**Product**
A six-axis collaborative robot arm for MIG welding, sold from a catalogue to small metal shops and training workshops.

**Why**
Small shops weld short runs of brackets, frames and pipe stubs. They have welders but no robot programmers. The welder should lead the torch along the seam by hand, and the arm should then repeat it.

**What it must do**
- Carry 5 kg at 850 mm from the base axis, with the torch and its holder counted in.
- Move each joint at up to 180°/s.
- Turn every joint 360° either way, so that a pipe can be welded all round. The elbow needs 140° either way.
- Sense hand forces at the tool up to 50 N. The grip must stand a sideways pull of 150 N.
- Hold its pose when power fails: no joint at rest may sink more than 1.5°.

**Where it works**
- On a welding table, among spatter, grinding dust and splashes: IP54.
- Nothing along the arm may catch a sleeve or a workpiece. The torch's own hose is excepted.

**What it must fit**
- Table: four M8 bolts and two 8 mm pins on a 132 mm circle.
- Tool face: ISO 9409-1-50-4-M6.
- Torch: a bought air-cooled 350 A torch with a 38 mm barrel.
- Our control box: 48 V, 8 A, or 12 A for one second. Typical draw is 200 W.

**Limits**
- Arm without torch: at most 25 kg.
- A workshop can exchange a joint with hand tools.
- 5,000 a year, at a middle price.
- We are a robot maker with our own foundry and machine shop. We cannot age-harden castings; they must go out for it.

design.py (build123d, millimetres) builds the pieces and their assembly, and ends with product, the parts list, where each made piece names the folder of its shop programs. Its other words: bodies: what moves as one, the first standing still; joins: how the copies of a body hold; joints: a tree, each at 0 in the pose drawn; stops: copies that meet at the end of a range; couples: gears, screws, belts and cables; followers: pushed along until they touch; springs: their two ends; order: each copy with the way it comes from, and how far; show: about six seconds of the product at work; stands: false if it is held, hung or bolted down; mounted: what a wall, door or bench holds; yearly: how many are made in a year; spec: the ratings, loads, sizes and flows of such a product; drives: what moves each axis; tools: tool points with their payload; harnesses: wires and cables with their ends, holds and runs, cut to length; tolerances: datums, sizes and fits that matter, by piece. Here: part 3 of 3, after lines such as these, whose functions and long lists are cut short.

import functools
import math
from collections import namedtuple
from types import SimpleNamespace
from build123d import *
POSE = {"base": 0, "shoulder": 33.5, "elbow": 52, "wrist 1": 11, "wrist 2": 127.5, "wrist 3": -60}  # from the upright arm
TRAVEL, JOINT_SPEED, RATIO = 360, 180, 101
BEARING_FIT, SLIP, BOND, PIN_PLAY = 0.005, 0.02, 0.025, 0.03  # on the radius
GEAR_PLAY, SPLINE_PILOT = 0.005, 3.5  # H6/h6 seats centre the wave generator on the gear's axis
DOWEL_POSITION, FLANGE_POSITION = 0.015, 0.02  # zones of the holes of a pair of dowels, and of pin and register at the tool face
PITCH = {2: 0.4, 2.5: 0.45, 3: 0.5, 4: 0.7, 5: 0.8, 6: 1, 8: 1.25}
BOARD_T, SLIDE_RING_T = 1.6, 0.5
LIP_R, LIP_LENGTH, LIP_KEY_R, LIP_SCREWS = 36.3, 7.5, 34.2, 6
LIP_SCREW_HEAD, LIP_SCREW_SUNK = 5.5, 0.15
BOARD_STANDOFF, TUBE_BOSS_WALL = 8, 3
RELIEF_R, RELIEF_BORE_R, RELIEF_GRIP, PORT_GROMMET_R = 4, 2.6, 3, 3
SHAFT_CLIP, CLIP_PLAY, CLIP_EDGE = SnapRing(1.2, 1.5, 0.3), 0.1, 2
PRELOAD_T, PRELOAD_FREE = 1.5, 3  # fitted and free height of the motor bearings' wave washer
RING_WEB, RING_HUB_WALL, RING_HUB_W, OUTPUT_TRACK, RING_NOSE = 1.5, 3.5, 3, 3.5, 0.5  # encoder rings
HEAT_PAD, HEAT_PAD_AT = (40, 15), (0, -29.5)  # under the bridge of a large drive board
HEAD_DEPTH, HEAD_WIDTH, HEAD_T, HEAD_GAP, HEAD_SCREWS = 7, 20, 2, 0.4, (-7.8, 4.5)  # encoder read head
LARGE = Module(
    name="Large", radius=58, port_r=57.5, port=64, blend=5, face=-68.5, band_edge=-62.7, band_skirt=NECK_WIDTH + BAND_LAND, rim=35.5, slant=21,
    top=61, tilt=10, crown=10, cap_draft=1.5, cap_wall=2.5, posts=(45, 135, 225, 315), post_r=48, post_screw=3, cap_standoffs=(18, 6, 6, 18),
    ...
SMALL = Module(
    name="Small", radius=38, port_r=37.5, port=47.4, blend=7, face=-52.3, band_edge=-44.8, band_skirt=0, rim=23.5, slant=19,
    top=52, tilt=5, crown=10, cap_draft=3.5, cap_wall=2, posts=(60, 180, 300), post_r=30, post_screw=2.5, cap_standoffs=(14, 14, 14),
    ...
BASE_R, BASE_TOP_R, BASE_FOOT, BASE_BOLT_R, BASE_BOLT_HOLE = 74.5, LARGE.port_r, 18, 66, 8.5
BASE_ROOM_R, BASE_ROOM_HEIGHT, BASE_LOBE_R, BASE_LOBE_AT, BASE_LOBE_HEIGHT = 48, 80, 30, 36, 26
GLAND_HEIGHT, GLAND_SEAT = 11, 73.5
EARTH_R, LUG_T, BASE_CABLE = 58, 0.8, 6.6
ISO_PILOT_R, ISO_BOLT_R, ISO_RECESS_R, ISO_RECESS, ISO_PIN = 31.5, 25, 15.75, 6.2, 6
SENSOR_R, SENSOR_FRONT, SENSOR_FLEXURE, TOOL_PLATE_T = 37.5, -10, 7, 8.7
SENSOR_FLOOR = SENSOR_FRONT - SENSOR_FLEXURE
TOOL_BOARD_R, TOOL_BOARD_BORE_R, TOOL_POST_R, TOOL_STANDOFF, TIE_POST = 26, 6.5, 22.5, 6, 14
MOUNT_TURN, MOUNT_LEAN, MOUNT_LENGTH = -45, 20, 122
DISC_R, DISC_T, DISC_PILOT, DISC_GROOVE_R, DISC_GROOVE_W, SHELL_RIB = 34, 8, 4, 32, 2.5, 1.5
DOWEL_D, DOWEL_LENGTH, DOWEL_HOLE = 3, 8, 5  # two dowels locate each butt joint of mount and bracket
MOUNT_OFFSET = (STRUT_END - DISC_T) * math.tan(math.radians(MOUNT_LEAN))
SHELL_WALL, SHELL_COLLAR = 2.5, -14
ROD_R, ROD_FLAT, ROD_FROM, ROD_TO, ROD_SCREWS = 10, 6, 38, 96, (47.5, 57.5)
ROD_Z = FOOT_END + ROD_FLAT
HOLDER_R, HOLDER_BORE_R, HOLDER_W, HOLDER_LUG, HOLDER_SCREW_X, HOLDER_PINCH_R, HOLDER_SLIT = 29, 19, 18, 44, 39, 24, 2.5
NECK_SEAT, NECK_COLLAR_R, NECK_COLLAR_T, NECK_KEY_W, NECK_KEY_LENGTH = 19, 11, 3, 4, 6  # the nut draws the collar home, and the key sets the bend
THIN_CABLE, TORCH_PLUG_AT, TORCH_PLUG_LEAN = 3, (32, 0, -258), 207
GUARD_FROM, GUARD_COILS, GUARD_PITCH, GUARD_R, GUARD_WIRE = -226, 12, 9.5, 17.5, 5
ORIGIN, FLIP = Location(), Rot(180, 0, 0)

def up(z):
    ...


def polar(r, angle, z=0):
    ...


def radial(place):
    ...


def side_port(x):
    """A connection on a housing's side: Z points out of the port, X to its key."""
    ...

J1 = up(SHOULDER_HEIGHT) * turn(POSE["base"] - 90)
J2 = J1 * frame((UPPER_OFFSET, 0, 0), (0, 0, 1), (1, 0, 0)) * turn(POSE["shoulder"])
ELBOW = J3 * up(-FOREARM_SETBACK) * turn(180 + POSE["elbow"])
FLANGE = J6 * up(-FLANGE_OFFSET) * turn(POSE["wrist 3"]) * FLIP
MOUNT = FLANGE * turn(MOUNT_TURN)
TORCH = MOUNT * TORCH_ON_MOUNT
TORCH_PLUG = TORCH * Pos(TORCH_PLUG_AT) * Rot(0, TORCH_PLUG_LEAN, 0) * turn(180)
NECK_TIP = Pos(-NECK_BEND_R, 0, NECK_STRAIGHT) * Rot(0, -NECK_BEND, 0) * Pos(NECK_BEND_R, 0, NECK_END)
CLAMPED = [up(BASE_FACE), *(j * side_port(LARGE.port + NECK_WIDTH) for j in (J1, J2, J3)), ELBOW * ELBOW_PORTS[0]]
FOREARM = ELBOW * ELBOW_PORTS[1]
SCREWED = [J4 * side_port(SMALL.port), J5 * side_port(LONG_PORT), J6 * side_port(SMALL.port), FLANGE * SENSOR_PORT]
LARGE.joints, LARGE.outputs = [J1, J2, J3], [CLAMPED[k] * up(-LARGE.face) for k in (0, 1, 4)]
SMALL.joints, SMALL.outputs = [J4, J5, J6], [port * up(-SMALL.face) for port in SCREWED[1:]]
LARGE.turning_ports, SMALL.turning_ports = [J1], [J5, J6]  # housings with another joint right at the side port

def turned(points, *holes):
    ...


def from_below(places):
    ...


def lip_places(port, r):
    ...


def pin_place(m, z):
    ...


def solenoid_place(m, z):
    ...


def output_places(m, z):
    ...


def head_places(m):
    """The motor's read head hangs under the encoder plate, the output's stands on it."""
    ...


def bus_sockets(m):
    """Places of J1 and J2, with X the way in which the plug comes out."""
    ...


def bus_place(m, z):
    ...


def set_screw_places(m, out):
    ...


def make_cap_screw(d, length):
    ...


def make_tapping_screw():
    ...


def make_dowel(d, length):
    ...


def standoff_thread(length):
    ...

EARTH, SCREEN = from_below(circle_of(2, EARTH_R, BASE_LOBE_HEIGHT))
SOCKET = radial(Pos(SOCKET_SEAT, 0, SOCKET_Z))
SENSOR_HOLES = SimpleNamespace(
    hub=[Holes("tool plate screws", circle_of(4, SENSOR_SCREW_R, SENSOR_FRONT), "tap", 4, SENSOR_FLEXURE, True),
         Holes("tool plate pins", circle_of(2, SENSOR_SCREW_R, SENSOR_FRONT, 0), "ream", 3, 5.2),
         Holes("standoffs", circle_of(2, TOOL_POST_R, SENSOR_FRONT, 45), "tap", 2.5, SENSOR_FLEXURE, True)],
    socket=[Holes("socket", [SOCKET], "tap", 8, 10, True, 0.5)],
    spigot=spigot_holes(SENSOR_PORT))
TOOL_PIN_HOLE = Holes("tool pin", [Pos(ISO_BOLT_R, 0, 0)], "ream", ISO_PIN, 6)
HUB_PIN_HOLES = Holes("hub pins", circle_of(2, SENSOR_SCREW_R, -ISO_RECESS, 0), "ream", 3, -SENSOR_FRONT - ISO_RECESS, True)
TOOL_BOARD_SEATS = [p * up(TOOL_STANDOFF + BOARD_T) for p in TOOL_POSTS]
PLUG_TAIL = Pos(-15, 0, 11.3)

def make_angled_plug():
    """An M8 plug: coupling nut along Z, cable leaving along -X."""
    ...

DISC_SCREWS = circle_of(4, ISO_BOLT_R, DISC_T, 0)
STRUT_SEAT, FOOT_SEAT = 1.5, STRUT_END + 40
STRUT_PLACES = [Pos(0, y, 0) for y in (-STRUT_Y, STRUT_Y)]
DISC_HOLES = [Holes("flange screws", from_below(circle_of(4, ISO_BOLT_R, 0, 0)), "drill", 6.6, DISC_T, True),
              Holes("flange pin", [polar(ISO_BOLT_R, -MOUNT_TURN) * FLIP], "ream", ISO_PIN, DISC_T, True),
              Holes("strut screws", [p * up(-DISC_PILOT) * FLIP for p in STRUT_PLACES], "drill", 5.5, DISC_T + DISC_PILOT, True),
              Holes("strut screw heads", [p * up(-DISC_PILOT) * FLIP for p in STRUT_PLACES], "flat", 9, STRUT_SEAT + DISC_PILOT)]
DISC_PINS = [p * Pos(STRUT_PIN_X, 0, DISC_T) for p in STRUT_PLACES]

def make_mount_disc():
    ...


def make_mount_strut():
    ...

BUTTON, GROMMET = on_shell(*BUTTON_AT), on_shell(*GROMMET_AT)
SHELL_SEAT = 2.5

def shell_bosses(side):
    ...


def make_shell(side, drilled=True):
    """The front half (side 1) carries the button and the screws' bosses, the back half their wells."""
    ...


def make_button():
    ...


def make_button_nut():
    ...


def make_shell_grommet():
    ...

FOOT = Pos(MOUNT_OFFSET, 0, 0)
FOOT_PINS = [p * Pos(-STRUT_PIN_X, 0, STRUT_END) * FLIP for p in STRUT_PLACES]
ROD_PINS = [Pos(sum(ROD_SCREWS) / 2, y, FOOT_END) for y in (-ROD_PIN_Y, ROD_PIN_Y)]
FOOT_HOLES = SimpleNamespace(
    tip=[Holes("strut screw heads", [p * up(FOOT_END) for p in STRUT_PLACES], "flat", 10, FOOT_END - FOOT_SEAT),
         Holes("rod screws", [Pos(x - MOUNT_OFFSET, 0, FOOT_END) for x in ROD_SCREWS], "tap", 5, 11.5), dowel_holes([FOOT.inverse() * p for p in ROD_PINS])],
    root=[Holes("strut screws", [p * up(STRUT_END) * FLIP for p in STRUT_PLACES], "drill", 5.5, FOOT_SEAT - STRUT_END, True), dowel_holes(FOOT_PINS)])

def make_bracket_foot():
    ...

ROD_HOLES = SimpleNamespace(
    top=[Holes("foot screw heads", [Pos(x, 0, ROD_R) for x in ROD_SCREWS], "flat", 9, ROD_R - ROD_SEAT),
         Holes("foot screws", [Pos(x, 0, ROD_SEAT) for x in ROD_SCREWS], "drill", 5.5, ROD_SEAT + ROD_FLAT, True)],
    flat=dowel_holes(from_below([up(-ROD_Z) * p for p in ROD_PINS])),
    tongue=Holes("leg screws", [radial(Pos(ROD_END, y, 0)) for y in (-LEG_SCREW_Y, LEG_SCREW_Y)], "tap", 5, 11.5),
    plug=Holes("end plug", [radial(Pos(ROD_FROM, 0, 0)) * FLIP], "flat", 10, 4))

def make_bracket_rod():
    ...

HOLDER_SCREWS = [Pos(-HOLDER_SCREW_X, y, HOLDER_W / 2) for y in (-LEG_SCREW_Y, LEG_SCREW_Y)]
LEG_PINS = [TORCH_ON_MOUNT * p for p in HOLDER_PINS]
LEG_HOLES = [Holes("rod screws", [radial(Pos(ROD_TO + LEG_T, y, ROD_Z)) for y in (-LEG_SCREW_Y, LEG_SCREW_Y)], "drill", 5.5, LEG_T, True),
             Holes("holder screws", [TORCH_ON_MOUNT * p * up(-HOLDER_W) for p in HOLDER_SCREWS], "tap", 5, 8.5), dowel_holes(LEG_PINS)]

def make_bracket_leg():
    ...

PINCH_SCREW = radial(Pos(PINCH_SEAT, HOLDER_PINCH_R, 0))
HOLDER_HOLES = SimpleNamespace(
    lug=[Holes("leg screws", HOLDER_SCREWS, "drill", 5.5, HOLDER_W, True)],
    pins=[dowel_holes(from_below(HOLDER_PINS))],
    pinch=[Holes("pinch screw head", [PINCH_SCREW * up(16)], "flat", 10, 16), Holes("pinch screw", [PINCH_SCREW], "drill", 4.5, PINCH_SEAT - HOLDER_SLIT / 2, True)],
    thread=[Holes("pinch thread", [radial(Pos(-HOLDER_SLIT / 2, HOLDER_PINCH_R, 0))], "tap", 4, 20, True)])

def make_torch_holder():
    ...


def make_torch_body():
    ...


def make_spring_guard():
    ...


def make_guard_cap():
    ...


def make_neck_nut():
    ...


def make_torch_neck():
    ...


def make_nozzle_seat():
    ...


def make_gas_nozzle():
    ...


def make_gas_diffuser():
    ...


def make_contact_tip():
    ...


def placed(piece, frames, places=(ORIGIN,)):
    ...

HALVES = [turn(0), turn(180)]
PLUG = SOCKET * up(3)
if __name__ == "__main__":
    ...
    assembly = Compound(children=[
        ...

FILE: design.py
        FLANGE * Pos(ISO_BOLT_R, 0, -5) * make_dowel(ISO_PIN, 12),  # Flange pin-1
        MOUNT * make_mount_disc(),  # Mount disc-1
        *placed(make_cap_screw(6, 16), [MOUNT], DISC_SCREWS),  # Flange screw
        *placed(make_mount_strut(), [MOUNT * up(DISC_T) * Rot(0, MOUNT_LEAN, 0)], STRUT_PLACES),  # Mount strut
        *placed(make_cap_screw(5, 16), [MOUNT * up(STRUT_SEAT)], from_below(STRUT_PLACES)),  # Strut screw
        MOUNT * make_shell(1),  # Front shell-1
        MOUNT * make_shell(-1),  # Back shell-1
        *placed(make_tapping_screw(), [MOUNT], [p * up(SHELL_SEAT) for p in shell_bosses(-1)]),  # Shell screw
        MOUNT * BUTTON * make_button(),  # Guide button-1
        MOUNT * BUTTON * up(-SHELL_WALL - 1.7) * make_button_nut(),  # Button nut-1
        MOUNT * GROMMET * make_shell_grommet(),  # Shell grommet-1
        MOUNT * FOOT * make_bracket_foot(),  # Bracket foot-1
        *placed(make_dowel(DOWEL_D, DOWEL_LENGTH), [MOUNT * p for p in (*DISC_PINS, *(FOOT * p for p in FOOT_PINS), *ROD_PINS, *LEG_PINS)], [up(-DOWEL_LENGTH / 2)]),  # Bracket pin
        *placed(make_cap_screw(5, 50), [MOUNT * Pos(MOUNT_OFFSET, 0, FOOT_SEAT)], STRUT_PLACES),  # Foot screw
        MOUNT * up(ROD_Z) * make_bracket_rod(),  # Bracket rod-1
        MOUNT * radial(Pos(ROD_FROM, 0, ROD_Z)) * FLIP * turned([(0, -3.5), (5.05, -3.5), (5.05, 0), (8, 0), (8, 5, 4), (0, 5)]),  # Rod bumper-1
        MOUNT * make_bracket_leg(),  # Bracket leg-1
        *placed(make_cap_screw(5, 20), [MOUNT * up(ROD_Z)], ROD_HOLES.top[1].places),  # Bracket screw
        *placed(make_cap_screw(5, 16), [MOUNT], LEG_HOLES[0].places),  # Leg screw
        TORCH * make_torch_holder(),  # Torch holder-1
        *placed(make_cap_screw(5, 25), [TORCH], HOLDER_SCREWS),  # Holder screw
        TORCH * PINCH_SCREW * make_cap_screw(4, 18),  # Pinch screw-1
        TORCH * make_torch_body(),  # Torch body-1
        TORCH * make_spring_guard(),  # Torch guard-1
        TORCH * make_guard_cap(),  # Guard cap-1
        TORCH_PLUG * make_angled_plug(),  # Torch plug-1
        TORCH * make_neck_nut(),  # Neck nut-1
        TORCH * make_torch_neck(),  # Torch neck-1
        TORCH * NECK_TIP * make_nozzle_seat(),  # Nozzle insulator-1
        TORCH * NECK_TIP * make_gas_diffuser(),  # Gas diffuser-1
        TORCH * NECK_TIP * make_contact_tip(),  # Contact tip-1
        TORCH * NECK_TIP * make_gas_nozzle(),  # Gas nozzle-1
    ])

# ---------------------------------------------------------------- pieces
GREY, BLUE, RED, BRIGHT = "#7b7975 paint", "#a6cdee plastic", "#d92a25 plastic", "aluminium"
WROUGHT, DIE_CAST = "aluminium 6061-T6", "aluminium A356"  # large housings and elbow go out for T6 treatment before machining
TORCH_UNIT = "air-cooled robot MIG torch 350 A with spring guard, control lead and plug"
NECK_UNIT = "MIG torch neck, 45 degrees, with liner, index key and captive nut M30"


def made(name, material, finish, **more):
    return {name: {"folder": name.lower().replace(" ", "_"), "material": material, "finish": finish, **more}}


def bought(name, what, finish=None, material=None, grams=None, **more):
    given = {"bought": what, "finish": finish, "material": material, "grams": grams, **more}
    return {name: {key: value for key, value in given.items() if value is not None}}


def point(place):
    return [round(v, 3) for v in place.position]


def way(place, local=(0, 0, 1)):
    return [round(v, 6) for v in (place * Pos(local)).position - place.position]


def thread(male, d, place, length, pitch=None):
    return {"male": male, "d": d, "pitch": pitch or PITCH[d], "from": point(place), "to": point(place * up(-length))}


def standoff(name, d, length, stud):
    return bought(name, f"hexagon spacer M{d} x {length}, male and female", "nickel", "brass C360",
                  threads=[thread(True, d, ORIGIN, stud), thread(False, d, up(length), standoff_thread(length))])


def sunk_screw(name, d, length, head):
    cone = (head - d) / 2
    return bought(name, f"six-lobe countersunk screw ISO 14581 M{d} x {length}", "zinc steel", "bolt steel 23MnB4", threads=[thread(True, d, up(-cone), length - cone)])

def module_pieces(m, gear, motor, solenoid, grams):
    size, steel, g = m.name, "bearing steel 100Cr6", SimpleNamespace(**grams)
    bearing, d = {12.5: "BEARING 6805", 7.5: "BEARING 6802"}[m.journal_r], lambda r: f"{2 * r:g}"
    tube_bearing = f"thin ball bearing {m.tube_bearing[0]}, {d(m.tube_end_r)} x {d(m.tube_bearing[1])} x {m.tube_bearing[2]}, greased for life"
    return {
        **made(f"{size} housing", DIE_CAST, GREY), **made(f"{size} cap", "PC-ABS", BLUE), **made(f"{size} gasket", "foam", "black rubber"),
        **made(f"{size} flat ring", "rubber NBR", "black rubber"), **made(f"{size} slide ring", "PET", "light grey plastic"),
        **made(f"{size} output flange", WROUGHT, BRIGHT), **made(f"{size} end plate", WROUGHT, BRIGHT),
        **made(f"{size} motor shaft", "stainless steel 420", "stainless steel"), **made(f"{size} rotor hub", WROUGHT, BRIGHT),
        **made(f"{size} wire tube", WROUGHT, BRIGHT), **made(f"{size} star wheel", "steel C45", "blackened steel"),
        **made(f"{size} brake pin", "alloy steel 42CrMo4", "blackened steel"), **made(f"{size} brake spring", "spring steel", "steel"),
        **made(f"{size} brake bush", steel, "steel"), **made(f"{size} strain relief", "silicone", "black rubber"),
        **made(f"{size} encoder plate", "aluminium 5052-H32", BRIGHT), **made(f"{size} drive board", "FR4", "green plastic"),
        **made(f"{size} friction washer", "phosphor bronze", "bronze"), **made(f"{size} bus grommet", "silicone", "black rubber"), **made(f"{size} lip ring", "rubber NBR", "black rubber"),
        **bought(f"{size} wave generator", gear, "steel", steel, g.cam), **bought(f"{size} flexspline", gear, "steel", "alloy steel 42CrMo4", g.flexspline),
        **bought(f"{size} circular spline", gear, "steel", "ductile iron", g.spline), **bought(f"{size} outer race", gear, "steel", steel, g.outer),
        **bought(f"{size} inner race", gear, "steel", steel, g.inner, threads=[thread(False, m.screw, p, 2 * m.screw) for p in from_below(output_places(m, m.inner_race))]),
        **bought(f"{size} stator", motor, "copper", "electrical steel M270-35A", g.stator), **bought(f"{size} rotor", motor, "nickel", "mild steel S235", g.rotor),
        **bought(f"{size} solenoid", solenoid, "zinc steel", "mild steel S235", g.solenoid, threads=[thread(True, m.nose[0], ORIGIN, m.plate_t, m.nose[1])]),
        **bought(f"{size} plunger", solenoid, "steel", "mild steel S235", g.plunger),
        **bought(f"{size} bearing inner ring", bearing), **bought(f"{size} bearing outer ring", bearing),
        **bought(f"{size} tube bearing inner ring", tube_bearing, "steel", steel), **bought(f"{size} tube bearing outer ring", tube_bearing, "steel", steel),
        **bought(f"{size} preload washer", f"wave spring washer for a {d(m.bearing_r)} bore, {PRELOAD_FREE} free, {m.preload_newtons} N at {PRELOAD_T} high", "blackened steel", "spring steel", flexible=True),
        **bought(f"{size} wave washer", f"two-turn wave spring washer for a {d(m.star_seat_r)} shaft, {m.clutch_free} free, {m.clutch_newtons} N at {m.clutch_t} high", "blackened steel", "spring steel", flexible=True),
        **bought(f"{size} circlip", f"retaining clip (circlip) DIN 471 {d(m.star_seat_r)} x {m.clip_t}", "blackened steel", "spring steel", flexible=True),
        **bought(f"{size} shaft clip", f"retaining clip (snap ring) SW {d(m.journal_r)} x {SHAFT_CLIP.thickness} for a shaft", "blackened steel", "spring steel", flexible=True),
        **bought(f"{size} bore clip", f"retaining clip (snap ring) SB {d(m.bearing_r)} x {m.bore_clip.thickness} for a bore", "blackened steel", "spring steel", flexible=True),
        **bought(f"{size} shaft seal", f"rotary shaft seal {d(m.journal_r)} x {d(m.seal_r)} x {m.seal_w}", "black rubber", "rubber NBR"),
        **bought(f"{size} grommet", f"cable grommet for a {d(m.tube_bore_r)} bore", "black rubber", "TPU"),
        **bought(f"{size} port grommet", f"split strain relief grommet for a {d(PORT_GROMMET_R)} hole, bore {m.bus_d}", "black rubber", "TPU"),
        **bought(f"{size} motor encoder ring", f"incremental magnetic encoder ring {d(m.ring_r)} x {d(m.star_seat_r)} with a screw flange", "dark grey plastic", "stainless steel 430", g.ring),
        **bought(f"{size} output encoder ring", f"absolute magnetic encoder ring {d(m.ring_r)} on a {d(m.tube_end_r)} hub", "dark grey plastic", "stainless steel 430", 1.5 * g.ring,
                 threads=[thread(False, 2, place, RING_HUB_WALL) for place in set_screw_places(m, RING_HUB_WALL)]),
        **sunk_screw(f"{size} ring screw", 2, 5, 3.8), **bought(f"{size} set screw", "ISO4026 M2x3"),
        **bought(f"{size} read head", f"magnetic encoder read head 3.3 V 0.1 W for a {d(m.ring_r)} ring, with lead", "black plastic", "PBT-GF30", 2),
        **bought(f"{size} read head screw", "ISO4762 M2x4"),
        **bought(f"{size} cap screw", f"sealing button head screw M{m.post_screw} x 6, with a captive seal under its head", "stainless steel", "stainless steel 304", threads=[thread(True, m.post_screw, ORIGIN, 6)]),
        **bought(f"{size} gear screw", f"ISO4762 M{m.screw}x{m.gear_screw_length}"), **bought(f"{size} output screw", f"ISO4762 M{m.screw}x{m.output_screw_length}"),
        **standoff(f"{size} board standoff", m.post_screw, BOARD_STANDOFF, 8),
    }


PIECES = {
    **module_pieces(LARGE, "hollow strain wave reducer size 25, 101:1, with crossed roller bearing", "frameless servo motor 85 x 18, 48 V 570 W, 1.8 N m rated, 4 N m peak",
                    "push solenoid 15 x 18, 48 V 16 W to pull in and 2 W to hold, class F; cold 3 N at 3 mm, 5.5 N held", dict(cam=150, flexspline=100, spline=200, outer=450, inner=410, stator=530, rotor=115, solenoid=20, plunger=4, ring=14)),
    **module_pieces(SMALL, "hollow strain wave reducer size 14, 101:1, high-torque type for 14 N m on average, with crossed roller bearing", "frameless servo motor 50 x 10, 48 V 85 W, 0.27 N m rated, 0.7 N m peak",
                    "push solenoid 10 x 14, 48 V 8 W to pull in and 1 W to hold, class F; cold 1 N at 2.5 mm, 2.2 N held", dict(cam=30, flexspline=35, spline=50, outer=165, inner=130, stator=100, rotor=20, solenoid=7, plunger=1, ring=5)),
    **made("Base", WROUGHT, BRIGHT), **made("Long housing", DIE_CAST, GREY), **made("Elbow", DIE_CAST, GREY),
    **made("Upper tube", WROUGHT, BRIGHT), **made("Forearm tube", WROUGHT, BRIGHT), **made("Forearm flat ring", "rubber NBR", "black rubber"),
    **made("Base cover", "aluminium 5052-H32", BRIGHT), **made("Base gasket", "foam", "black rubber"),
    **made("Large clamp", "aluminium 7075-T6", BRIGHT), **made("Forearm clamp", "aluminium 7075-T6", BRIGHT),
    **made("Sensor body", "aluminium 7075-T6", BRIGHT), **made("Tool plate", WROUGHT, BRIGHT), **made("Sensor seal", "foam", "black rubber"), **made("Tool board", "FR4", "green plastic"),
    **made("Mount disc", WROUGHT, BRIGHT), **made("Mount strut", WROUGHT, BRIGHT), **made("Front shell", "PC-ABS V0", RED), **made("Back shell", "PC-ABS V0", RED),
    **made("Bracket foot", WROUGHT, BRIGHT), **made("Bracket rod", WROUGHT, BRIGHT), **made("Bracket leg", WROUGHT, BRIGHT), **made("Torch holder", WROUGHT, BRIGHT),
    **bought("Earth screw", "ISO4762 M4x8"), **bought("Cable gland", "GLAND M12", "black plastic"), **bought("Clamp screw", "ISO4762 M5x20"),
    **bought("Key pin", "ISO2338 3x8"), **bought("Wrist key pin", "ISO2338 2x6"), **bought("Tool plate pin", "ISO2338 3x8"), **bought("Flange pin", "ISO2338 6x12"),
    **sunk_screw("Lip screw", 3, 8, LIP_SCREW_HEAD), **sunk_screw("Cover screw", 3, 8, LIP_SCREW_HEAD), **standoff("Tie post", 2.5, TIE_POST, 6),
    **bought("Large thermal pad", f"soft thermal gap pad {HEAT_PAD[0]} x {HEAT_PAD[1]} x {BOARD_STANDOFF}, 3 W/mK, tacky", "light grey plastic", "silicone"),
    **standoff("Tall cap standoff", 3, 18, 6), **standoff("Short cap standoff", 3, 6, 6), **standoff("Small cap standoff", 2.5, 14, 6), **standoff("Tool standoff", 2.5, TOOL_STANDOFF, 6),
    **bought("Tool plate screw", "ISO10642 M4x10"), **bought("Tool board screw", "ISO7380 M2.5x6"),
    **bought("Gauge foil", "flex foil with silicon strain gauges, gauge factor 130, eight matched half bridges 1 kohm, with lead", "#c98a2b plastic", "PET", 0.5),
    **bought("Tool socket", "M8 panel socket, 8 poles, with wires", "nickel", "brass C360", 6, threads=[thread(True, 8, ORIGIN, 8, 0.5), thread(True, 8, up(8), 5, 1)]),
    **bought("Tool plug", "M8 angled plug, 8 poles, with lamp", "#8fcfa2 plastic", "PA6", 6, threads=[thread(False, 8, FLIP, 5, 1)]),
    **bought("Flange screw", "ISO4762 M6x16"), **bought("Strut screw", "ISO4762 M5x16"), **bought("Foot screw", "ISO4762 M5x50"), **bought("Shell screw", "TAPPING 2.9x9.5"),
    **bought("Bracket screw", "ISO4762 M5x20"), **bought("Leg screw", "ISO4762 M5x16"), **bought("Holder screw", "ISO4762 M5x25"), **bought("Bracket pin", f"ISO2338 {DOWEL_D}x{DOWEL_LENGTH}"),
    **bought("Pinch screw", "ISO4762 M4x18"), **bought("Rod bumper", "push-in rubber bumper 16 x 5", "black rubber", "rubber EPDM"),
    **bought("Guide button", "lit push button 16 mm, 24 V 0.5 A", "#8fb4f0 plastic", "PC", 12, threads=[thread(True, 16, ORIGIN, 10, 1)]),
    **bought("Button nut", "panel nut M16 x 1", "nickel", "brass C360", threads=[thread(False, 16, ORIGIN, 2.5, 1)]),
    **bought("Shell grommet", "cable grommet for a 7 hole", "black rubber", "rubber EPDM"),
    **bought("Torch body", TORCH_UNIT, "black plastic", "PA6-GF30", 480, threads=[thread(True, 30, up(NECK_SEAT), 10, 1.5)]),
    **bought("Torch guard", TORCH_UNIT, "black paint", "spring steel", 190), **bought("Guard cap", TORCH_UNIT, "black plastic", "PA6-GF30", 15),
    **bought("Torch plug", TORCH_UNIT, "nickel", "brass C360", 10),
    **bought("Neck nut", NECK_UNIT, "black plastic", "PA6-GF30", 35, threads=[thread(False, 30, up(HOLDER_W / 2 + 0.5) * FLIP, 12, 1.5)]),
    **bought("Torch neck", NECK_UNIT, "stainless steel", "copper", 170, threads=[thread(False, 8, NECK_TIP * up(10), 10, 1)]),
    **bought("Nozzle insulator", "MIG nozzle insulator", "dark grey plastic", "bakelite", 6), **bought("Gas nozzle", "MIG gas nozzle, conical", "copper", "copper", 45),
    **bought("Gas diffuser", "MIG gas diffuser and tip holder", "brass", "brass C360", 24, threads=[thread(False, 6, up(38), 7), thread(True, 8, up(10), 8, 1)]),
    **bought("Contact tip", "MIG contact tip M6, 1.2 mm", "copper", "copper", 10, threads=[thread(True, 6, up(38), 6)]),
}

# ---------------------------------------------------------------- joints
# name, module, its number among that size, housing, the link that the housing belongs to, the link of the output
Axle = namedtuple("Axle", "name m k housing link output")
AXLES = [Axle("base", LARGE, 0, "Large housing-1", "shoulder link", "foot"), Axle("shoulder", LARGE, 1, "Large housing-2", "upper arm", "shoulder link"),
         Axle("elbow", LARGE, 2, "Large housing-3", "upper arm", "forearm"), Axle("wrist 1", SMALL, 0, "Small housing-1", "forearm", "wrist link 1"),
         Axle("wrist 2", SMALL, 1, "Long housing-1", "wrist link 1", "wrist link 2"), Axle("wrist 3", SMALL, 2, "Small housing-2", "wrist link 2", "tool")]
# Rated: the greatest average torque that the gear may carry, which is less than the motor gives through it (136 and 18); peak: the limit in the drive
TORQUE = {"Large": (108, 150), "Small": (14, 28)}


def some(name, k=0, count=1):
    """The k-th set of count copies."""
    return [f"{name}-{k * count + i + 1}" for i in range(count)]


def of(axle, name, count=1):
    return some(f"{axle.m.name} {name}", axle.k, count)


def one(axle, *names):
    return [of(axle, name)[0] for name in names]


def cap_standoffs(axle):
    return of(axle, "cap standoff", 3) if axle.m is SMALL else some("Tall cap standoff", axle.k, 2) + some("Short cap standoff", axle.k, 2)


def thermal_pads(axle):
    return of(axle, "thermal pad") if axle.m is LARGE else []  # a wrist's bridge loses only 0.4 W


def port_grommets(axle):
    return [f"{axle.m.name} port grommet-{k}" for k, at in enumerate(axle.m.turning_ports, 1) if at is axle.m.joints[axle.k]]


def clamp_set(k):
    band = ["Large lip ring-1", "Large lip ring-2", "Large flat ring-1", "Large flat ring-2", "Large lip ring-3", "Forearm flat ring-1"][k]
    return SimpleNamespace(halves=some("Large clamp", k, 2) if k < 5 else some("Forearm clamp", 0, 2), band=[band], screws=some("Clamp screw", k, 2), key=some("Key pin", k))


def lip_set(k):
    return SimpleNamespace(band=some("Small lip ring", k - 1) if k else ["Small flat ring-1"], screws=some("Lip screw", k, LIP_SCREWS), key=some("Wrist key pin", k))


def all_of(*sets):
    return [copy for pieces in sets for copies in vars(pieces).values() for copy in copies]


TOOL_COUNTS = {"Tool plate screw": 4, "Tool plate pin": 2, "Tool standoff": 2, "Tool board screw": 1, "Tie post": 1, "Flange screw": 4, "Mount strut": 2, "Strut screw": 2,
               "Shell screw": 2, "Foot screw": 2, "Bracket screw": 2, "Leg screw": 2, "Bracket pin": 8, "Holder screw": 2,
               **dict.fromkeys(["Sensor body", "Tool plate", "Sensor seal", "Gauge foil", "Tool board", "Tool socket", "Tool plug", "Flange pin", "Mount disc", "Front shell",
                                "Back shell", "Guide button", "Button nut", "Shell grommet", "Bracket foot", "Bracket rod", "Rod bumper", "Bracket leg", "Torch holder", "Pinch screw",
                                "Torch body", "Torch guard", "Guard cap", "Torch plug", "Neck nut", "Torch neck", "Nozzle insulator", "Gas diffuser", "Contact tip", "Gas nozzle"], 1)}
BODIES = {
    "foot": ["Base-1", "Cable gland-1", "Base cover-1", "Base gasket-1", *some("Cover screw", 0, 4), *some("Earth screw", 0, 2), *all_of(clamp_set(0))],
    "shoulder link": all_of(clamp_set(1)),
    "upper arm": ["Upper tube-1", *all_of(clamp_set(2), clamp_set(3))],
    "forearm": ["Elbow-1", "Forearm tube-1", *all_of(clamp_set(4), clamp_set(5), lip_set(0))],
    "wrist link 1": all_of(lip_set(1)),
    "wrist link 2": all_of(lip_set(2)),
    "tool": [*all_of(lip_set(3)), *(copy for name, count in TOOL_COUNTS.items() for copy in some(name, 0, count))],
}
JOINS = [
    *([*clamp_set(k).key, male, "press"] for k, male in enumerate(["Base-1", *some("Large housing", 0, 3), "Elbow-1", "Elbow-1"])),
    *([*lip_set(k).key, male, "press"] for k, male in enumerate(["Small housing-1", "Long housing-1", "Small housing-2", "Sensor body-1"])),
    *([pin, "Sensor body-1", "press"] for pin in some("Tool plate pin", 0, 2)),
    ["Gauge foil-1", "Sensor body-1", "glue"], ["Flange pin-1", "Mount disc-1", "press"], ["Torch holder-1", "Torch body-1", "clamp"], ["Rod bumper-1", "Bracket rod-1", "press"],
    *([pin, host, "press"] for k, host in enumerate(["Mount disc-1", "Bracket foot-1", "Bracket foot-1", "Bracket leg-1"]) for pin in some("Bracket pin", k, 2)),
    ["Base gasket-1", "Base cover-1", "glue"],
    ["Nozzle insulator-1", "Torch neck-1", "press"], ["Gas nozzle-1", "Nozzle insulator-1", "press"],
]
JOINTS, ROTORS, COUPLES, DRIVES, SPRINGS, FOLLOWERS, STOPS = [], [], [], [], [], [], []

for axle in AXLES:
    m, at = axle.m, axle.m.joints[axle.k]
    (rotor, clutch, brake, release), posts = (f"{axle.name} {part}" for part in ("rotor", "clutch", "brake", "release")), len(m.posts)
    front, rear = of(axle, "bearing outer ring", 2)
    BODIES[axle.link] += [axle.housing, rear, *one(axle, "cap", "gasket", "slide ring", "stator", "end plate", "shaft seal", "flexspline", "outer race", "brake spring", "solenoid", "encoder plate", "drive board", "bus grommet"),
                          *one(axle, "bore clip", "brake bush", "tube bearing outer ring", "strain relief"), *port_grommets(axle), *thermal_pads(axle),
                          *of(axle, "cap screw", posts), *of(axle, "board standoff", posts), *cap_standoffs(axle), *of(axle, "gear screw", m.gear_screws), *of(axle, "read head", 2), *of(axle, "read head screw", 4)]
    BODIES[axle.output] += [front, *one(axle, "output flange", "circular spline", "inner race", "preload washer", "wire tube", "tube bearing inner ring", "output encoder ring", "grommet"),
                            *of(axle, "output screw", m.output_screws), *of(axle, "set screw", 2)]
    BODIES[rotor] = [*one(axle, "motor shaft", "shaft clip", "wave generator", "rotor hub", "rotor", "wave washer", "circlip", "motor encoder ring"),
                     *of(axle, "bearing inner ring", 2), *of(axle, "friction washer", 2), *of(axle, "ring screw", 2)]
    BODIES[clutch] = one(axle, "star wheel")
    BODIES[brake], BODIES[release] = one(axle, "brake pin"), one(axle, "plunger")
    JOINS += [[*one(axle, "stator"), axle.housing, "glue"], [*one(axle, "slide ring"), axle.housing, "glue"], [*one(axle, "gasket", "cap"), "glue"],
              [*one(axle, "shaft seal", "end plate"), "press"], [*one(axle, "wave generator", "motor shaft"), "press"], [*one(axle, "rotor hub", "motor shaft"), "press"],
              [*one(axle, "rotor", "rotor hub"), "glue"], [*one(axle, "circlip", "rotor hub"), "snap"], [rear, *one(axle, "end plate"), "press"],
              [*one(axle, "shaft clip", "motor shaft"), "snap"], [*one(axle, "bore clip", "end plate"), "snap"],
              [*one(axle, "wire tube", "output flange"), "press"], [*one(axle, "brake bush"), axle.housing, "glue"],
              [*one(axle, "grommet", "wire tube"), "press"], [*one(axle, "strain relief", "drive board"), "press"], *([grommet, axle.housing, "press"] for grommet in port_grommets(axle)),
              *([inner, *one(axle, "motor shaft"), "press"] for inner in of(axle, "bearing inner ring", 2)), *([pad, *one(axle, "encoder plate"), "glue"] for pad in thermal_pads(axle))]
    turns_itself = axle.name in ("base", "shoulder")  # these housings turn about their own outputs
    on, moves = (axle.output, axle.link) if turns_itself else (axle.link, axle.output)
    # The range is the controller's; on a table it stops the shoulder with the upper arm level, and it stops the elbow at about 160 degrees either way, where the wrist would meet the shoulder
    JOINTS.append({"name": axle.name, "type": "hinge", "on": on, "moves": moves, "at": point(at), "axis": way(at), "range": [-TRAVEL - POSE[axle.name], TRAVEL - POSE[axle.name]]})
    ROTORS += [{"name": rotor, "type": "hinge", "on": axle.link, "moves": rotor, "at": point(at), "axis": way(at)},
               {"name": clutch, "type": "hinge", "on": rotor, "moves": clutch, "at": point(at), "axis": way(at), "holds_by": [of(axle, "friction washer", 2)[0], *one(axle, "star wheel")]},  # slips when the pin strikes at speed
               {"name": brake, "type": "slide", "on": axle.link, "moves": brake, "at": point(at * pin_place(m, m.sleeve_top)), "axis": way(at), "range": [0, m.stroke]},
               {"name": release, "type": "slide", "on": axle.link, "moves": release, "at": point(at * solenoid_place(m, m.plate_top)), "axis": way(at), "range": [0, m.stroke]}]  # the coil holds it at 0
    COUPLES.append({"follows": rotor, "drive": axle.name, "ratio": -RATIO if turns_itself else RATIO, "between": one(axle, "wave generator", "flexspline" if turns_itself else "circular spline"), "unit": True})
    DRIVES.append({"joint": axle.name, "by": one(axle, "stator", "rotor"), "rated": TORQUE[m.name][0], "peak": TORQUE[m.name][1], "speed": JOINT_SPEED, "brake": True})
    pin_end = at * pin_place(m, m.pin_head - m.pin_length)
    SPRINGS.append({"copy": of(axle, "brake spring")[0], "from": [axle.link, point(pin_end * up(-m.spring))], "to": [brake, point(pin_end)]})
    FOLLOWERS.append({"joint": brake, "between": one(axle, "brake pin", "plunger"), "toward": 1})
    STOPS += [{"joint": release, "at": end, "between": one(axle, "plunger", "solenoid")} for end in (0, m.stroke)]


# ---------------------------------------------------------------- order of assembly
BELOW, ABOVE = (0, 0, -1), (0, 0, 1)


def put(copies, at=None, side=ABOVE, travel=130):
    copies = [copies] if isinstance(copies, str) else copies
    return {"put": copies} if at is None else {"put": copies, "from": way(at, side), "travel": travel}


def group(name, steps, at, side=ABOVE, travel=130):
    return [{"group": name, "steps": steps}, put(f"@{name}", at, side, travel)]


def module_steps(axle):
    """All that is pressed on the motor shaft goes on while its other end is free to stand on an anvil."""
    m, at, posts = axle.m, axle.m.joints[axle.k], len(axle.m.posts)
    front, rear = zip(of(axle, "bearing inner ring", 2), of(axle, "bearing outer ring", 2))
    heads, head_screws, washers = of(axle, "read head", 2), of(axle, "read head screw", 4), of(axle, "friction washer", 2)
    each = lambda side, *names: [put(copy, at, side) for copy in one(axle, *names)]
    return [
        put(axle.housing), *each(BELOW, "stator"),
        *group(f"{axle.name} gear", [put(one(axle, "end plate")), *group(f"{axle.name} shaft", [put(one(axle, "motor shaft")), put(list(rear), at), *each(ABOVE, "shaft clip")], at, BELOW),
                                     *each(BELOW, "bore clip"), *each(ABOVE, "shaft seal"),
                                     *group(f"{axle.name} hub", [put(one(axle, "rotor hub")), *each(BELOW, "rotor")], at),
                                     put(one(axle, "flexspline", "outer race", "inner race", "circular spline", "wave generator"), at, BELOW), put(list(front), at, BELOW)], at, BELOW),
        put(of(axle, "gear screw", m.gear_screws), at, BELOW), *each(BELOW, "slide ring"),
        *group(f"{axle.name} output", [put(one(axle, "output flange")), *each(ABOVE, "wire tube", "preload washer"), *each(BELOW, "grommet")], at, BELOW),
        put(of(axle, "output screw", m.output_screws), at, BELOW),
        *each(ABOVE, "brake bush", "brake spring", "brake pin", "wave washer"), put(washers[0], at), *each(ABOVE, "star wheel"), put(washers[1], at),
        *each(ABOVE, "circlip", "motor encoder ring"), put(of(axle, "ring screw", 2), at),
        *group(f"{axle.name} plate", [put(one(axle, "encoder plate")), put(heads[0], at, BELOW), put(head_screws[:2], at, BELOW),
                                      put(heads[1], at), put(head_screws[2:], at), put(one(axle, "solenoid", "plunger"), at)], at),
        put(one(axle, "tube bearing inner ring", "tube bearing outer ring"), at), put(of(axle, "board standoff", posts), at), *each(ABOVE, "output encoder ring"),
        *(put(bolt, at * place, ABOVE, 10) for bolt, place in zip(of(axle, "set screw", 2), set_screw_places(m, 0))),
        *(put(pad, at) for pad in thermal_pads(axle)), *each(ABOVE, "drive board", "bus grommet", "strain relief"), put(cap_standoffs(axle), at),
        *(put(grommet, at, (1, 0, 0), 60) for grommet in port_grommets(axle)),
    ]


def joint_module(k, at, side=ABOVE):
    return group(f"{AXLES[k].name} joint", module_steps(AXLES[k]), at, side, 30)


def stretched(band):
    return {"put": band, "in_place": "opened"}  # the ring is endless: it waits on the housing and is stretched over the connection


def clamped(k, steps, key_first=True):
    """Key, the piece that comes onto it, the two clamp halves, their screws, and the flat or lip ring stretched over them."""
    at, parts = [*CLAMPED, FOREARM][k], clamp_set(k)
    return [put(parts.key, at, ABOVE if key_first else BELOW, 20), *steps,
            *(put(half, at * side, (0, 1, 0), 40) for half, side in zip(parts.halves, HALVES)),
            *(put(bolt, at * side, (0, 1, 0), 30) for bolt, side in zip(parts.screws, HALVES)), stretched(parts.band)]


def screwed(k, steps):
    at, parts = SCREWED[k], lip_set(k)
    return [put(parts.key, at, BELOW, 20), *steps, *(put(bolt, place, ABOVE, 15) for bolt, place in zip(parts.screws, lip_places(at, LIP_R))), stretched(parts.band)]


def cap_steps(axle):
    at = axle.m.joints[axle.k]
    return [*group(f"{axle.name} cap", [put(one(axle, "cap")), put(one(axle, "gasket"), at, BELOW, 50)], at, ABOVE, 50), put(of(axle, "cap screw", len(axle.m.posts)), at, ABOVE, 25)]


SENSOR_STEPS = [
    put("Sensor body-1"), put("Gauge foil-1", FLANGE, BELOW), put(some("Tool plate pin", 0, 2), FLANGE),
    *group("tool plate", [put("Tool plate-1"), put("Sensor seal-1", FLANGE, BELOW)], FLANGE), put(some("Tool plate screw", 0, 4), FLANGE),
    put(some("Tool standoff", 0, 2), FLANGE, BELOW), put("Tool board-1", FLANGE, BELOW), put(["Tool board screw-1", "Tie post-1"], FLANGE, BELOW), put("Tool socket-1", FLANGE * SOCKET),
]
TOOL_STEPS = [
    *group("mount core", [put("Mount disc-1"), put("Flange pin-1", MOUNT, BELOW), put(some("Bracket pin", 0, 2), MOUNT),
                          put(some("Mount strut", 0, 2), MOUNT), put(some("Strut screw", 0, 2), MOUNT, BELOW)], MOUNT, ABOVE, 30),
    put(some("Flange screw", 0, 4), MOUNT),
    *group("bracket foot", [put("Bracket foot-1"), put(some("Bracket pin", 1, 2), MOUNT, BELOW), put(some("Bracket pin", 2, 2), MOUNT)], MOUNT), put(some("Foot screw", 0, 2), MOUNT),
    *group("front shell", [put("Front shell-1"), put("Shell grommet-1", MOUNT * GROMMET, ABOVE, 20), put("Guide button-1", MOUNT * BUTTON, ABOVE, 30),
                           put("Button nut-1", MOUNT * BUTTON, BELOW, 40)], MOUNT, (0, 1, 0), 60),
    put("Tool plug-1", FLANGE * SOCKET, ABOVE, 20), put("Back shell-1", MOUNT, (0, -1, 0), 60), put(some("Shell screw", 0, 2), MOUNT, (0, -1, 0), 60),
    put("Bracket rod-1", MOUNT, ABOVE, 30), put(some("Bracket screw", 0, 2), MOUNT, ABOVE, 40), put("Rod bumper-1", MOUNT, (-1, 0, 0), 30),
    put("Bracket leg-1", MOUNT, (1, 0, 0), 30), put(some("Leg screw", 0, 2), MOUNT, (1, 0, 0), 40), put(some("Bracket pin", 3, 2), TORCH, ABOVE, 20),
    put("Torch holder-1", TORCH, ABOVE, 30), put(some("Holder screw", 0, 2), TORCH, ABOVE, 40),
    put(["Torch body-1", "Torch guard-1", "Guard cap-1", "Torch plug-1"], TORCH, BELOW, 40), put("Pinch screw-1", TORCH * PINCH_SCREW, ABOVE, 40),
    put(["Torch neck-1", "Neck nut-1"], TORCH, ABOVE, 80),
    *(put(f"{name}-1", TORCH * NECK_TIP, ABOVE, 70) for name in ("Nozzle insulator", "Gas diffuser", "Contact tip", "Gas nozzle")),
]
ORDER = [
    put("Base-1"), put("Cable gland-1", ORIGIN, (1, 0, 0), 30), put(some("Earth screw", 0, 2), ORIGIN, BELOW, 40), *clamped(0, joint_module(0, J1)),
    *group("base cover", [put("Base cover-1"), put("Base gasket-1", ORIGIN, ABOVE, 20)], ORIGIN, BELOW, 20), put(some("Cover screw", 0, 4), ORIGIN, BELOW, 20),
    *clamped(1, joint_module(1, J2)),
    *clamped(2, [put("Upper tube-1", CLAMPED[2], ABOVE, 30)]),
    *clamped(3, joint_module(2, CLAMPED[3], BELOW), False), *clamped(4, [put("Elbow-1", CLAMPED[4], BELOW, 30)], False),
    *clamped(5, [put("Forearm tube-1", FOREARM, ABOVE, 30)]),
    *(step for k in range(3) for step in screwed(k, joint_module(3 + k, SCREWED[k], BELOW))), *screwed(3, group("sensing flange", SENSOR_STEPS, FLANGE, ABOVE, 30)),
    *(step for axle in AXLES for step in cap_steps(axle)), *TOOL_STEPS,
]

# ---------------------------------------------------------------- wiring
# Rails: 48 V from the control box by the base lead, passed on from board to board (J1, J2) with the RS-485 pair, which ends in 120 ohm on the tool board.
#   The box limits it to 8 A (12 A for a second), and plans the moves of all six joints within that; 4 A is usual.
#   Each pole has two AWG22 wires (6.6 A each) on pins of their own as far as the elbow, and one AWG20 (8.8 A) from there to wrist 1.
#   Each wrist board has a 4 A fuse (F1) at its inlet, and one of 3 A (F3) ahead of the AWG24 (5 A) or AWG26 (3.3 A) that goes on; the tool board has one of 1 A.
#   On each drive board 12 V, 0.6 A (U20) and 3.3 V, 0.25 A (U30), both step-down converters; on the tool board 24 V, 0.6 A and 3.3 V.
# Each joint: motor on bridge Q1 to Q6 by its motor lead (J3); motor and output encoders on both processors, U1 and U10, by their leads (J5, J6);
#   brake solenoid on 48 V between a 0.5 A fuse (F2) and the switches Q10 and Q7, by its brake lead (J4). Q7 is closed for 0.1 s to pull in, and then for 35 % of the time.
#   With the coil at 110 deg C and the cap downward, it pulls in with 1.9 times the spring's force and the pin's weight, and holds with 1.5 times.
# Flange: strain gauges on the tool board by the gauge lead (J3); guide button on IN_0 and its lamp on OUT_0, by the button cable and the socket wires (J2).
# The emergency stop is on the pendant: the box slows the arm, ends its run messages and opens the 48 V; its braking resistor stays on the arm's side of the contactors.
#   Without run messages a drive first slows its joint to a third of full speed, on the power it feeds back, so that the brake pin has time to rise.
#   Then, or if the joint doesn't slow, either processor takes the torque off and sets the brake, whatever the motors feed back: U1 by the PWM and Q7, U10 by Q8,
#   which supplies the gate drivers and the gate of Q10. Each reads back the other's switch, and a suppressor (D5) on each board clamps the bus.
DATA_PAIR = [("BUS_A", "white"), ("BUS_B", "blue")]
TOOL_PINS = [("AI_3", "white"), ("AI_2", "brown"), ("OUT_0", "green"), ("OUT_1", "yellow"), ("+24V", "grey"), ("IN_0", "pink"), ("IN_1", "blue"), ("GND", "red")]
# The bus crosses the joints as loose, finely stranded wires; only the data wires are twisted, as a pair. They bear 2990 (AWG22), 3440 (AWG24) and 3950 (AWG26) degrees a metre.
# Where it is short, it has a grip on the axis at both ends: a whole turn gives 2810 at the shoulder and wrist 1, 3540 at wrist 2 and 3400 at wrist 3.
FLEX, FINE = "AWG{} PTFE flex", "AWG30 PTFE"
LEADS = {"Large": dict(motor=(22, 36), brake=25, MOTOR=50, OUTPUT=42, J1=18, J2=31, port=50), "Small": dict(motor=(17, 39), brake=25, MOTOR=39, OUTPUT=34, J1=32, J2=33, port=34)}  # free lengths


def on_board(axle, ref, **more):
    return {"board": of(axle, "drive board")[0], "ref": ref, **more}


def lead(copy, place, out):
    return {"on": copy, "by": "lead", "at": point(place), "out": way(place, out), "row": way(place, (0, 1, 0))}


def led(at, *places):
    return [point(at * place) for place in places]


def harness(name, after, a, b, via, wires, cover="twisted"):
    """Wires (net, size and colour, amps) from pin to like pin."""
    return {"name": name, "after": after, "ends": {"a": a, "b": b}, "runs": [{"via": ["a", *via, "b"], **({"cover": cover} if cover else {})}],
            "wires": [[net, f"a.{pin}", f"b.{pin}", size, amps] for pin, (net, size, amps) in enumerate(wires, 1)]}


def bus_wires(gauge, amps, supply="+48V", per_pole=1):
    """At a fused socket the supply's net is INLET or OUTLET."""
    power = [(net, f"{FLEX.format(gauge)} {colour}", amps / per_pole) for net, colour in ((supply, "red"), ("GND", "black"))]
    return [*power, *((net, f"{FLEX.format(26)} twisted pair {colour}", 0.05) for net, colour in DATA_PAIR), *power * (per_pole - 1)]


def joint_leads(axle):
    m, at, name, board = axle.m, axle.m.joints[axle.k], axle.name.capitalize(), of(axle, "drive board")[0]
    free, (size, amps), outside = LEADS[m.name], ("AWG16 PTFE", 10) if m is LARGE else ("AWG22 PTFE", 2.8), m.bore_r - 2
    winding = at * polar(m.stator_r - 2, m.lead_angle, m.stack_top + 2.2)
    coil = at * solenoid_place(m, m.plate_top + m.solenoid_h) * Pos(-m.solenoid_d / 3, 0, 0)
    leads = [harness(f"{name} motor lead", *one(axle, "stator"), lead(*one(axle, "stator"), winding, (1, 0, 0)), on_board(axle, "J3", after=board),
                     [free["motor"][0], "wall", free["motor"][1], *led(at, polar(outside - 1, m.lead_angle, m.board))],
                     [(f"PHASE_{phase}", f"{size} {colour}", amps) for phase, colour in zip("UVW", ("red", "white", "black"))], "bonded"),  # three single wires side by side
             harness(f"{name} brake lead", board, lead(*one(axle, "solenoid"), coil, ABOVE), on_board(axle, "J4"), [free["brake"]],
                     [("+48V_BRAKE", f"{FINE} red", 0.33), ("BRAKE", f"{FINE} black", 0.33)])]
    leads[0]["holds"] = {"wall": {"by": "glue", "on": axle.housing, "at": point(at * polar(outside, m.lead_angle, m.plate - 1.5)), "along": way(at)}}  # clear of the star wheel
    for head, place, net, ref, side, mark in zip(of(axle, "read head", 2), head_places(m), ("MOTOR", "OUTPUT"), ("J5", "J6"), (-1, 1), ("green", "violet")):
        leads.append(harness(f"{name} {net.lower()} encoder lead", board, lead(head, at * place * Pos(HEAD_DEPTH / 2, 0, m.head_h / 2), (1, 0, 0)), on_board(axle, ref, keyed="by the colour of the data wire"),
                             [free[net], *led(at, polar(m.notch_r + 3, m.head_angle, m.board) * Pos(0, 1.5 * side, 0))],
                             [(pin, f"{FINE} {colour}", 0.03) for pin, colour in zip(("+3V3", "GND", f"{net}_CLK", f"{net}_DATA"), ("red", "black", "yellow", mark))]))
    return leads


def tube_mouth(axle):
    return point(axle.m.joints[axle.k] * up(axle.m.tube_foot))


def to_the_grip(axle, ref):
    """From J1 to the grommet in the board's notch, and on to the one in the side port if there is one, or from J2 to the strain relief on the axis."""
    return [each for hold in grip(axle, ref) for each in (LEADS[axle.m.name][hold.split()[-1]], hold)]


def grip(axle, ref):
    m, at = axle.m, axle.m.joints[axle.k]
    name, place = ("bus grommet", bus_place(m, m.board + BOARD_T / 2)) if ref == "J1" else ("strain relief", up(m.board + m.relief_h - RELIEF_GRIP / 2))
    holds = [(ref, *one(axle, name), at * place), *(("port", grommet, at * side_port(m.radius - 1.5)) for grommet in port_grommets(axle) if ref == "J1")]
    return {f"{axle.name} {key}": {"by": copy, "at": point(place), "along": way(place)} for key, copy, place in holds}


def bus_end(axle, ref, **more):
    """J2's contacts and housing go on after the wires have passed the tube; the grommets are slit, and close round the wires."""
    out = way(axle.m.joints[axle.k] * bus_sockets(axle.m)[ref], (1, 0, 0))
    return on_board(axle, ref, fitted_in_place=ref == "J2", keyed="no need: J1 and J2 are joined pin for pin", out=out, **more)


def bus(name, start, end, via, wires, cover=None):
    """Start and end are a joint and its socket; the twist stays between their two grips."""
    via = [*to_the_grip(*start), *via, *to_the_grip(*end)[::-1]]
    return {**harness(name, f"@{end[0].name} joint", bus_end(*start), bus_end(*end), via, wires, cover), "holds": {**grip(*start), **grip(*end)}}


def lug(place):
    return {"on": "Base-1", "by": "ring M4", "at": point(place), "out": way(place, (-1, 0, 0)), "row": way(place)}


BASE, SHOULDER, ELBOW_AXLE, WRIST_1, WRIST_2, WRIST_3 = AXLES
BASE_WIRES, EARTH_WIRE, DRAIN_WIRE = bus_wires(22, 8, per_pole=2), f"{FLEX.format(18)} green-yellow", f"{FLEX.format(22)} grey"
POWER_CORES = [("+48V", "red", 4), ("GND", "black", 4)]
BASE_CORES = [*POWER_CORES, *((net, f"{colour} 0.14 mm2", 0.05) for net, colour in DATA_PAIR), *POWER_CORES, ("PE", "green-yellow 0.75 mm2", 0), ("SCREEN", "grey", 0)]
BUTTON_CORES = [(5, "+24V", "brown"), (6, "IN_0", "black"), (3, "OUT_0", "white")]
BUS_TIE = FLANGE * TOOL_BOARD_SEATS[1] * Pos(-3.8, 0, TIE_POST - 4)
HARNESSES = [
    *(each for axle in AXLES for each in joint_leads(axle)),
    {"name": "Base lead", "after": "Earth screw-1",
     "ends": {"box": {"by": "open", "at": [BASE_R + 65, -20, GLAND_HEIGHT - 4], "out": [-0.7, 0.7, 0]}, "strip": {"by": "strip", "at": [BASE_ROOM_R, 0, GLAND_HEIGHT], "along": [-1, 0, 0]},
              "b": bus_end(BASE, "J2", after="@base joint"), "earth": lug(EARTH), "screen": lug(SCREEN)},
     "holds": {"gland": {"by": "Cable gland-1", "at": [GLAND_SEAT + 12, 0, GLAND_HEIGHT], "along": [1, 0, 0]},
               **{name: {**hold, "after": "@base joint"} for name, hold in grip(BASE, "J2").items()}},
     "runs": [["box", 60, "gland", 37, "strip"], ["strip", 85, "earth"], ["strip", 85, "screen"], ["strip", 240, tube_mouth(BASE), *to_the_grip(BASE, "J2")[::-1], "b"]],
     "cables": [{"kind": "5x0.34+2x0.14+1x0.75 screened cable, the data cores twisted, with drain wire", "d": BASE_CABLE, "from": "box", "to": "strip",
                 "cores": [[net, str(pin), str(pin), colour, amps] for pin, (net, colour, amps) in enumerate(BASE_CORES, 1)]}],
     "wires": [*([net, f"strip.{pin}", f"b.{pin}", size, amps] for pin, (net, size, amps) in enumerate(BASE_WIRES, 1)),
               ["PE", "strip.7", "earth.1", EARTH_WIRE], ["SCREEN", "strip.8", "screen.1", DRAIN_WIRE]]},
    bus("Shoulder bus", (BASE, "J1"), (SHOULDER, "J2"), [134, tube_mouth(SHOULDER)], BASE_WIRES),
    bus("Upper arm bus", (SHOULDER, "J1"), (ELBOW_AXLE, "J1"), [375, point(CLAMPED[2]), point(CLAMPED[3])], BASE_WIRES, "ties"),
    bus("Forearm bus", (ELBOW_AXLE, "J2"), (WRIST_1, "J1"), [556, tube_mouth(ELBOW_AXLE), *led(ELBOW, up(30), Pos(40, 0, 0))], bus_wires(20, 3.3, "+48V>INLET")),
    bus("Wrist 2 bus", (WRIST_1, "J2"), (WRIST_2, "J1"), [135, tube_mouth(WRIST_1)], bus_wires(24, 2.4, "OUTLET>INLET")),
    bus("Wrist 3 bus", (WRIST_2, "J2"), (WRIST_3, "J1"), [108, tube_mouth(WRIST_2)], bus_wires(26, 1.5, "OUTLET>INLET")),
    {**harness("Flange bus", "Tie post-1", bus_end(WRIST_3, "J2", after="@sensing flange"), {"board": "Tool board-1", "ref": "J1"},
               [*to_the_grip(WRIST_3, "J2"), 137, tube_mouth(WRIST_3), "tie", 21], bus_wires(26, 0.5, "OUTLET>INLET"), None),
     "holds": {"tie": {"tie": "Tie post-1", "at": point(BUS_TIE), "along": way(BUS_TIE, (0, 1, 0))},
               **{name: {**hold, "after": "@sensing flange"} for name, hold in grip(WRIST_3, "J2").items()}}},
    harness("Gauge lead", "Gauge foil-1", lead("Gauge foil-1", FLANGE * up(SENSOR_FLOOR - 1), BELOW), {"board": "Tool board-1", "ref": "J3", "after": "Tie post-1"}, [25],
            [(net, "AWG32 PTFE white", 0.03) for net in ("+3V3_QUIET", *(f"GAUGE_{k + 1}" for k in range(8)), "GND")]),
    harness("Socket wires", "Tool socket-1", lead("Tool socket-1", FLANGE * SOCKET * up(-8), BELOW), {"board": "Tool board-1", "ref": "J2"}, [22],
            [(net, f"{FINE} {colour}", 0.6 if net in ("+24V", "GND") else 0.02) for net, colour in TOOL_PINS]),
    {"name": "Button cable", "after": "Tool plug-1",
     "ends": {"plug": {"on": "Tool socket-1", "drawn": "Tool plug-1", "by": "M8 8", "fitted_in_place": True, "at": point(FLANGE * PLUG * PLUG_TAIL), "out": way(FLANGE)}, "button": lead("Guide button-1", MOUNT * BUTTON * up(-14), BELOW)},
     "holds": {"grommet": {"by": "Shell grommet-1", "at": point(MOUNT * GROMMET), "along": way(MOUNT * GROMMET)}},
     "runs": [["plug", 32, "grommet", 60, "button"]],
     "cables": [{"kind": "3x0.14 flex cable", "d": THIN_CABLE, "from": "plug", "to": "button", "cores": [[net, str(pin), str(k), colour, 0.02] for k, (pin, net, colour) in enumerate(BUTTON_CORES, 1)]}]},

    {"name": "Torch control lead", "after": "Guard cap-1",  # its plug goes to the wire feeder with the torch's hose package
     "ends": {"torch": lead("Torch body-1", TORCH * Pos(-26.5, 0, -79), (-0.9, 0, -0.44)),
              "plug": {**lead("Torch plug-1", TORCH_PLUG * PLUG_TAIL, (-1, 0, 0)), "by": "mould"}},
     "holds": {"cap": {"by": "tape", "on": "Guard cap-1", "at": point(TORCH * Pos(-18.6, 0, -247)), "along": way(TORCH, (0.8, 0, -0.6))}},
     "runs": [["torch", 195, *led(TORCH, Pos(-57, 0, -122), Pos(-45, 0, -185)), "cap", 36, "plug"]],
     "cables": [{"kind": "3x0.14 flex cable", "d": THIN_CABLE, "from": "torch", "to": "plug", "amps": 0.05}]},
]


# ---------------------------------------------------------------- tolerances
def close_positions(*groups, register=(), zone=DOWEL_POSITION):
    """Dowels that fit closely in both pieces, and the register that goes in with them."""
    dowels = [place * up(-holes.depth / 2) for holes in groups if holes.kind == "ream" for place in holes.places]
    return [{"at": point(at), "position": zone} for at in (*dowels, *register)]


def close_size(r, z, band):
    """A round seat on the axis of its piece."""
    return {"at": point(up(z)), "d": round(2 * r, 3), "size": band}


def module_sizes(m, *housings):
    """The seats that centre the gear and the motor shaft, and the press fit by which the output turns the wire tube and its encoder ring."""
    tube = m.tube_foot + m.tube_seat / 2
    return {**{housing: [close_size(m.bore_r, m.outer_race + m.race_w / 2, "H6")] for housing in housings},
            f"{m.name} end plate": [close_size(m.bore_r - GEAR_PLAY, m.end_plate + m.end_plate_t / 2, "h6")],
            f"{m.name} output flange": [close_size(m.spline_r + GEAR_PLAY, m.spline + SPLINE_PILOT / 2, "H6"),
                                        close_size(m.bearing_r + GEAR_PLAY, m.front_bearing + m.bearing_w / 2, "H6"), close_size(m.tube_end_r, tube, "H7")],
            f"{m.name} wire tube": [close_size(m.tube_end_r + m.press, tube, "h7")]}


ISO_FACE = [{**close_size(ISO_RECESS_R, -ISO_RECESS / 2, "H7"), "position": FLANGE_POSITION}, close_size(ISO_PILOT_R, -TOOL_PLATE_T / 2, "h8")]  # ISO 9409-1
TOLERANCES = {
    **module_sizes(LARGE, "Large housing"), **module_sizes(SMALL, "Small housing", "Long housing"),
    "Sensor body": close_positions(*SENSOR_HOLES.hub),
    "Tool plate": close_positions(HUB_PIN_HOLES) + close_positions(TOOL_PIN_HOLE, zone=FLANGE_POSITION) + ISO_FACE,
    "Mount disc": close_positions(*DISC_HOLES, register=[Pos(ISO_RECESS_R - SLIP, 0, -DISC_PILOT / 2)], zone=FLANGE_POSITION),
    "Bracket foot": close_positions(*FOOT_HOLES.tip),
    "Bracket rod": close_positions(ROD_HOLES.flat),
    "Bracket leg": close_positions(*LEG_HOLES),
    "Torch holder": close_positions(*HOLDER_HOLES.pins),
}


# ---------------------------------------------------------------- show
def move(seconds, *angles, **more):
    return {"move": dict(zip(POSE, angles)), "seconds": seconds, **more}


SHOW = [
    move(1, 6, -10.5, 8, -18, -37.5, 9),
    move(0.5, -7.5, -15, 14.5, -16.5, -37.5, 22.5, steady=True),
    move(0.5, -21, -14, 13, -16.5, -37.5, 36, steady=True),
    move(0.5, -32.5, -8, 4.5, -19, -37.5, 47.5, steady=True),
    move(1.2, -24.5, -24, 4, -35, -37.5, -150),
    move(2.1, -24.5, -24, 4, -35, -37.5, 215, steady=True),
    move(1.3, 0, 0, 0, 0, 0, 0),
]

product = {
    "name": "Collaborative welding robot arm",
    "yearly": 5000,
    "pieces": PIECES,
    "bodies": BODIES,
    "joins": JOINS,
    "joints": JOINTS + ROTORS,
    "couples": COUPLES,
    "drives": DRIVES,
    "springs": SPRINGS,
    "followers": FOLLOWERS,
    "stops": STOPS,
    "tools": [{"on": "Tool plate-1", "at": point(FLANGE), "payload_kg": 5}],
    "harnesses": HARNESSES,
    "tolerances": {piece: {"features": features} for piece, features in TOLERANCES.items()},
    "order": ORDER,
    "show": SHOW,
    "stands": False,
    "mounted": ["Base-1"],
    "spec": {"grams": 20600 + 2400,  # the arm, and an estimate for mount, bracket and torch
             "volts": 48, "watts": 200, "ip": 54, "mates": [["Base-1", "PCD 132"], ["Tool plate-1", "PCD 50"]],
             "loads": [*({"joint": axle.name, "newton_metres": TORQUE[axle.m.name][1]} for axle in AXLES), {"on": "Front shell-1", "newtons": 150, "way": way(MOUNT, (0, -1, 0))}],
             "flows": [{"of": "argon", "bar": 0.2, "in": point(TORCH * up(GUARD_FROM)), "out": point(TORCH * NECK_TIP * Pos(6, 0, 58)), "bore": 1.5}]},
}
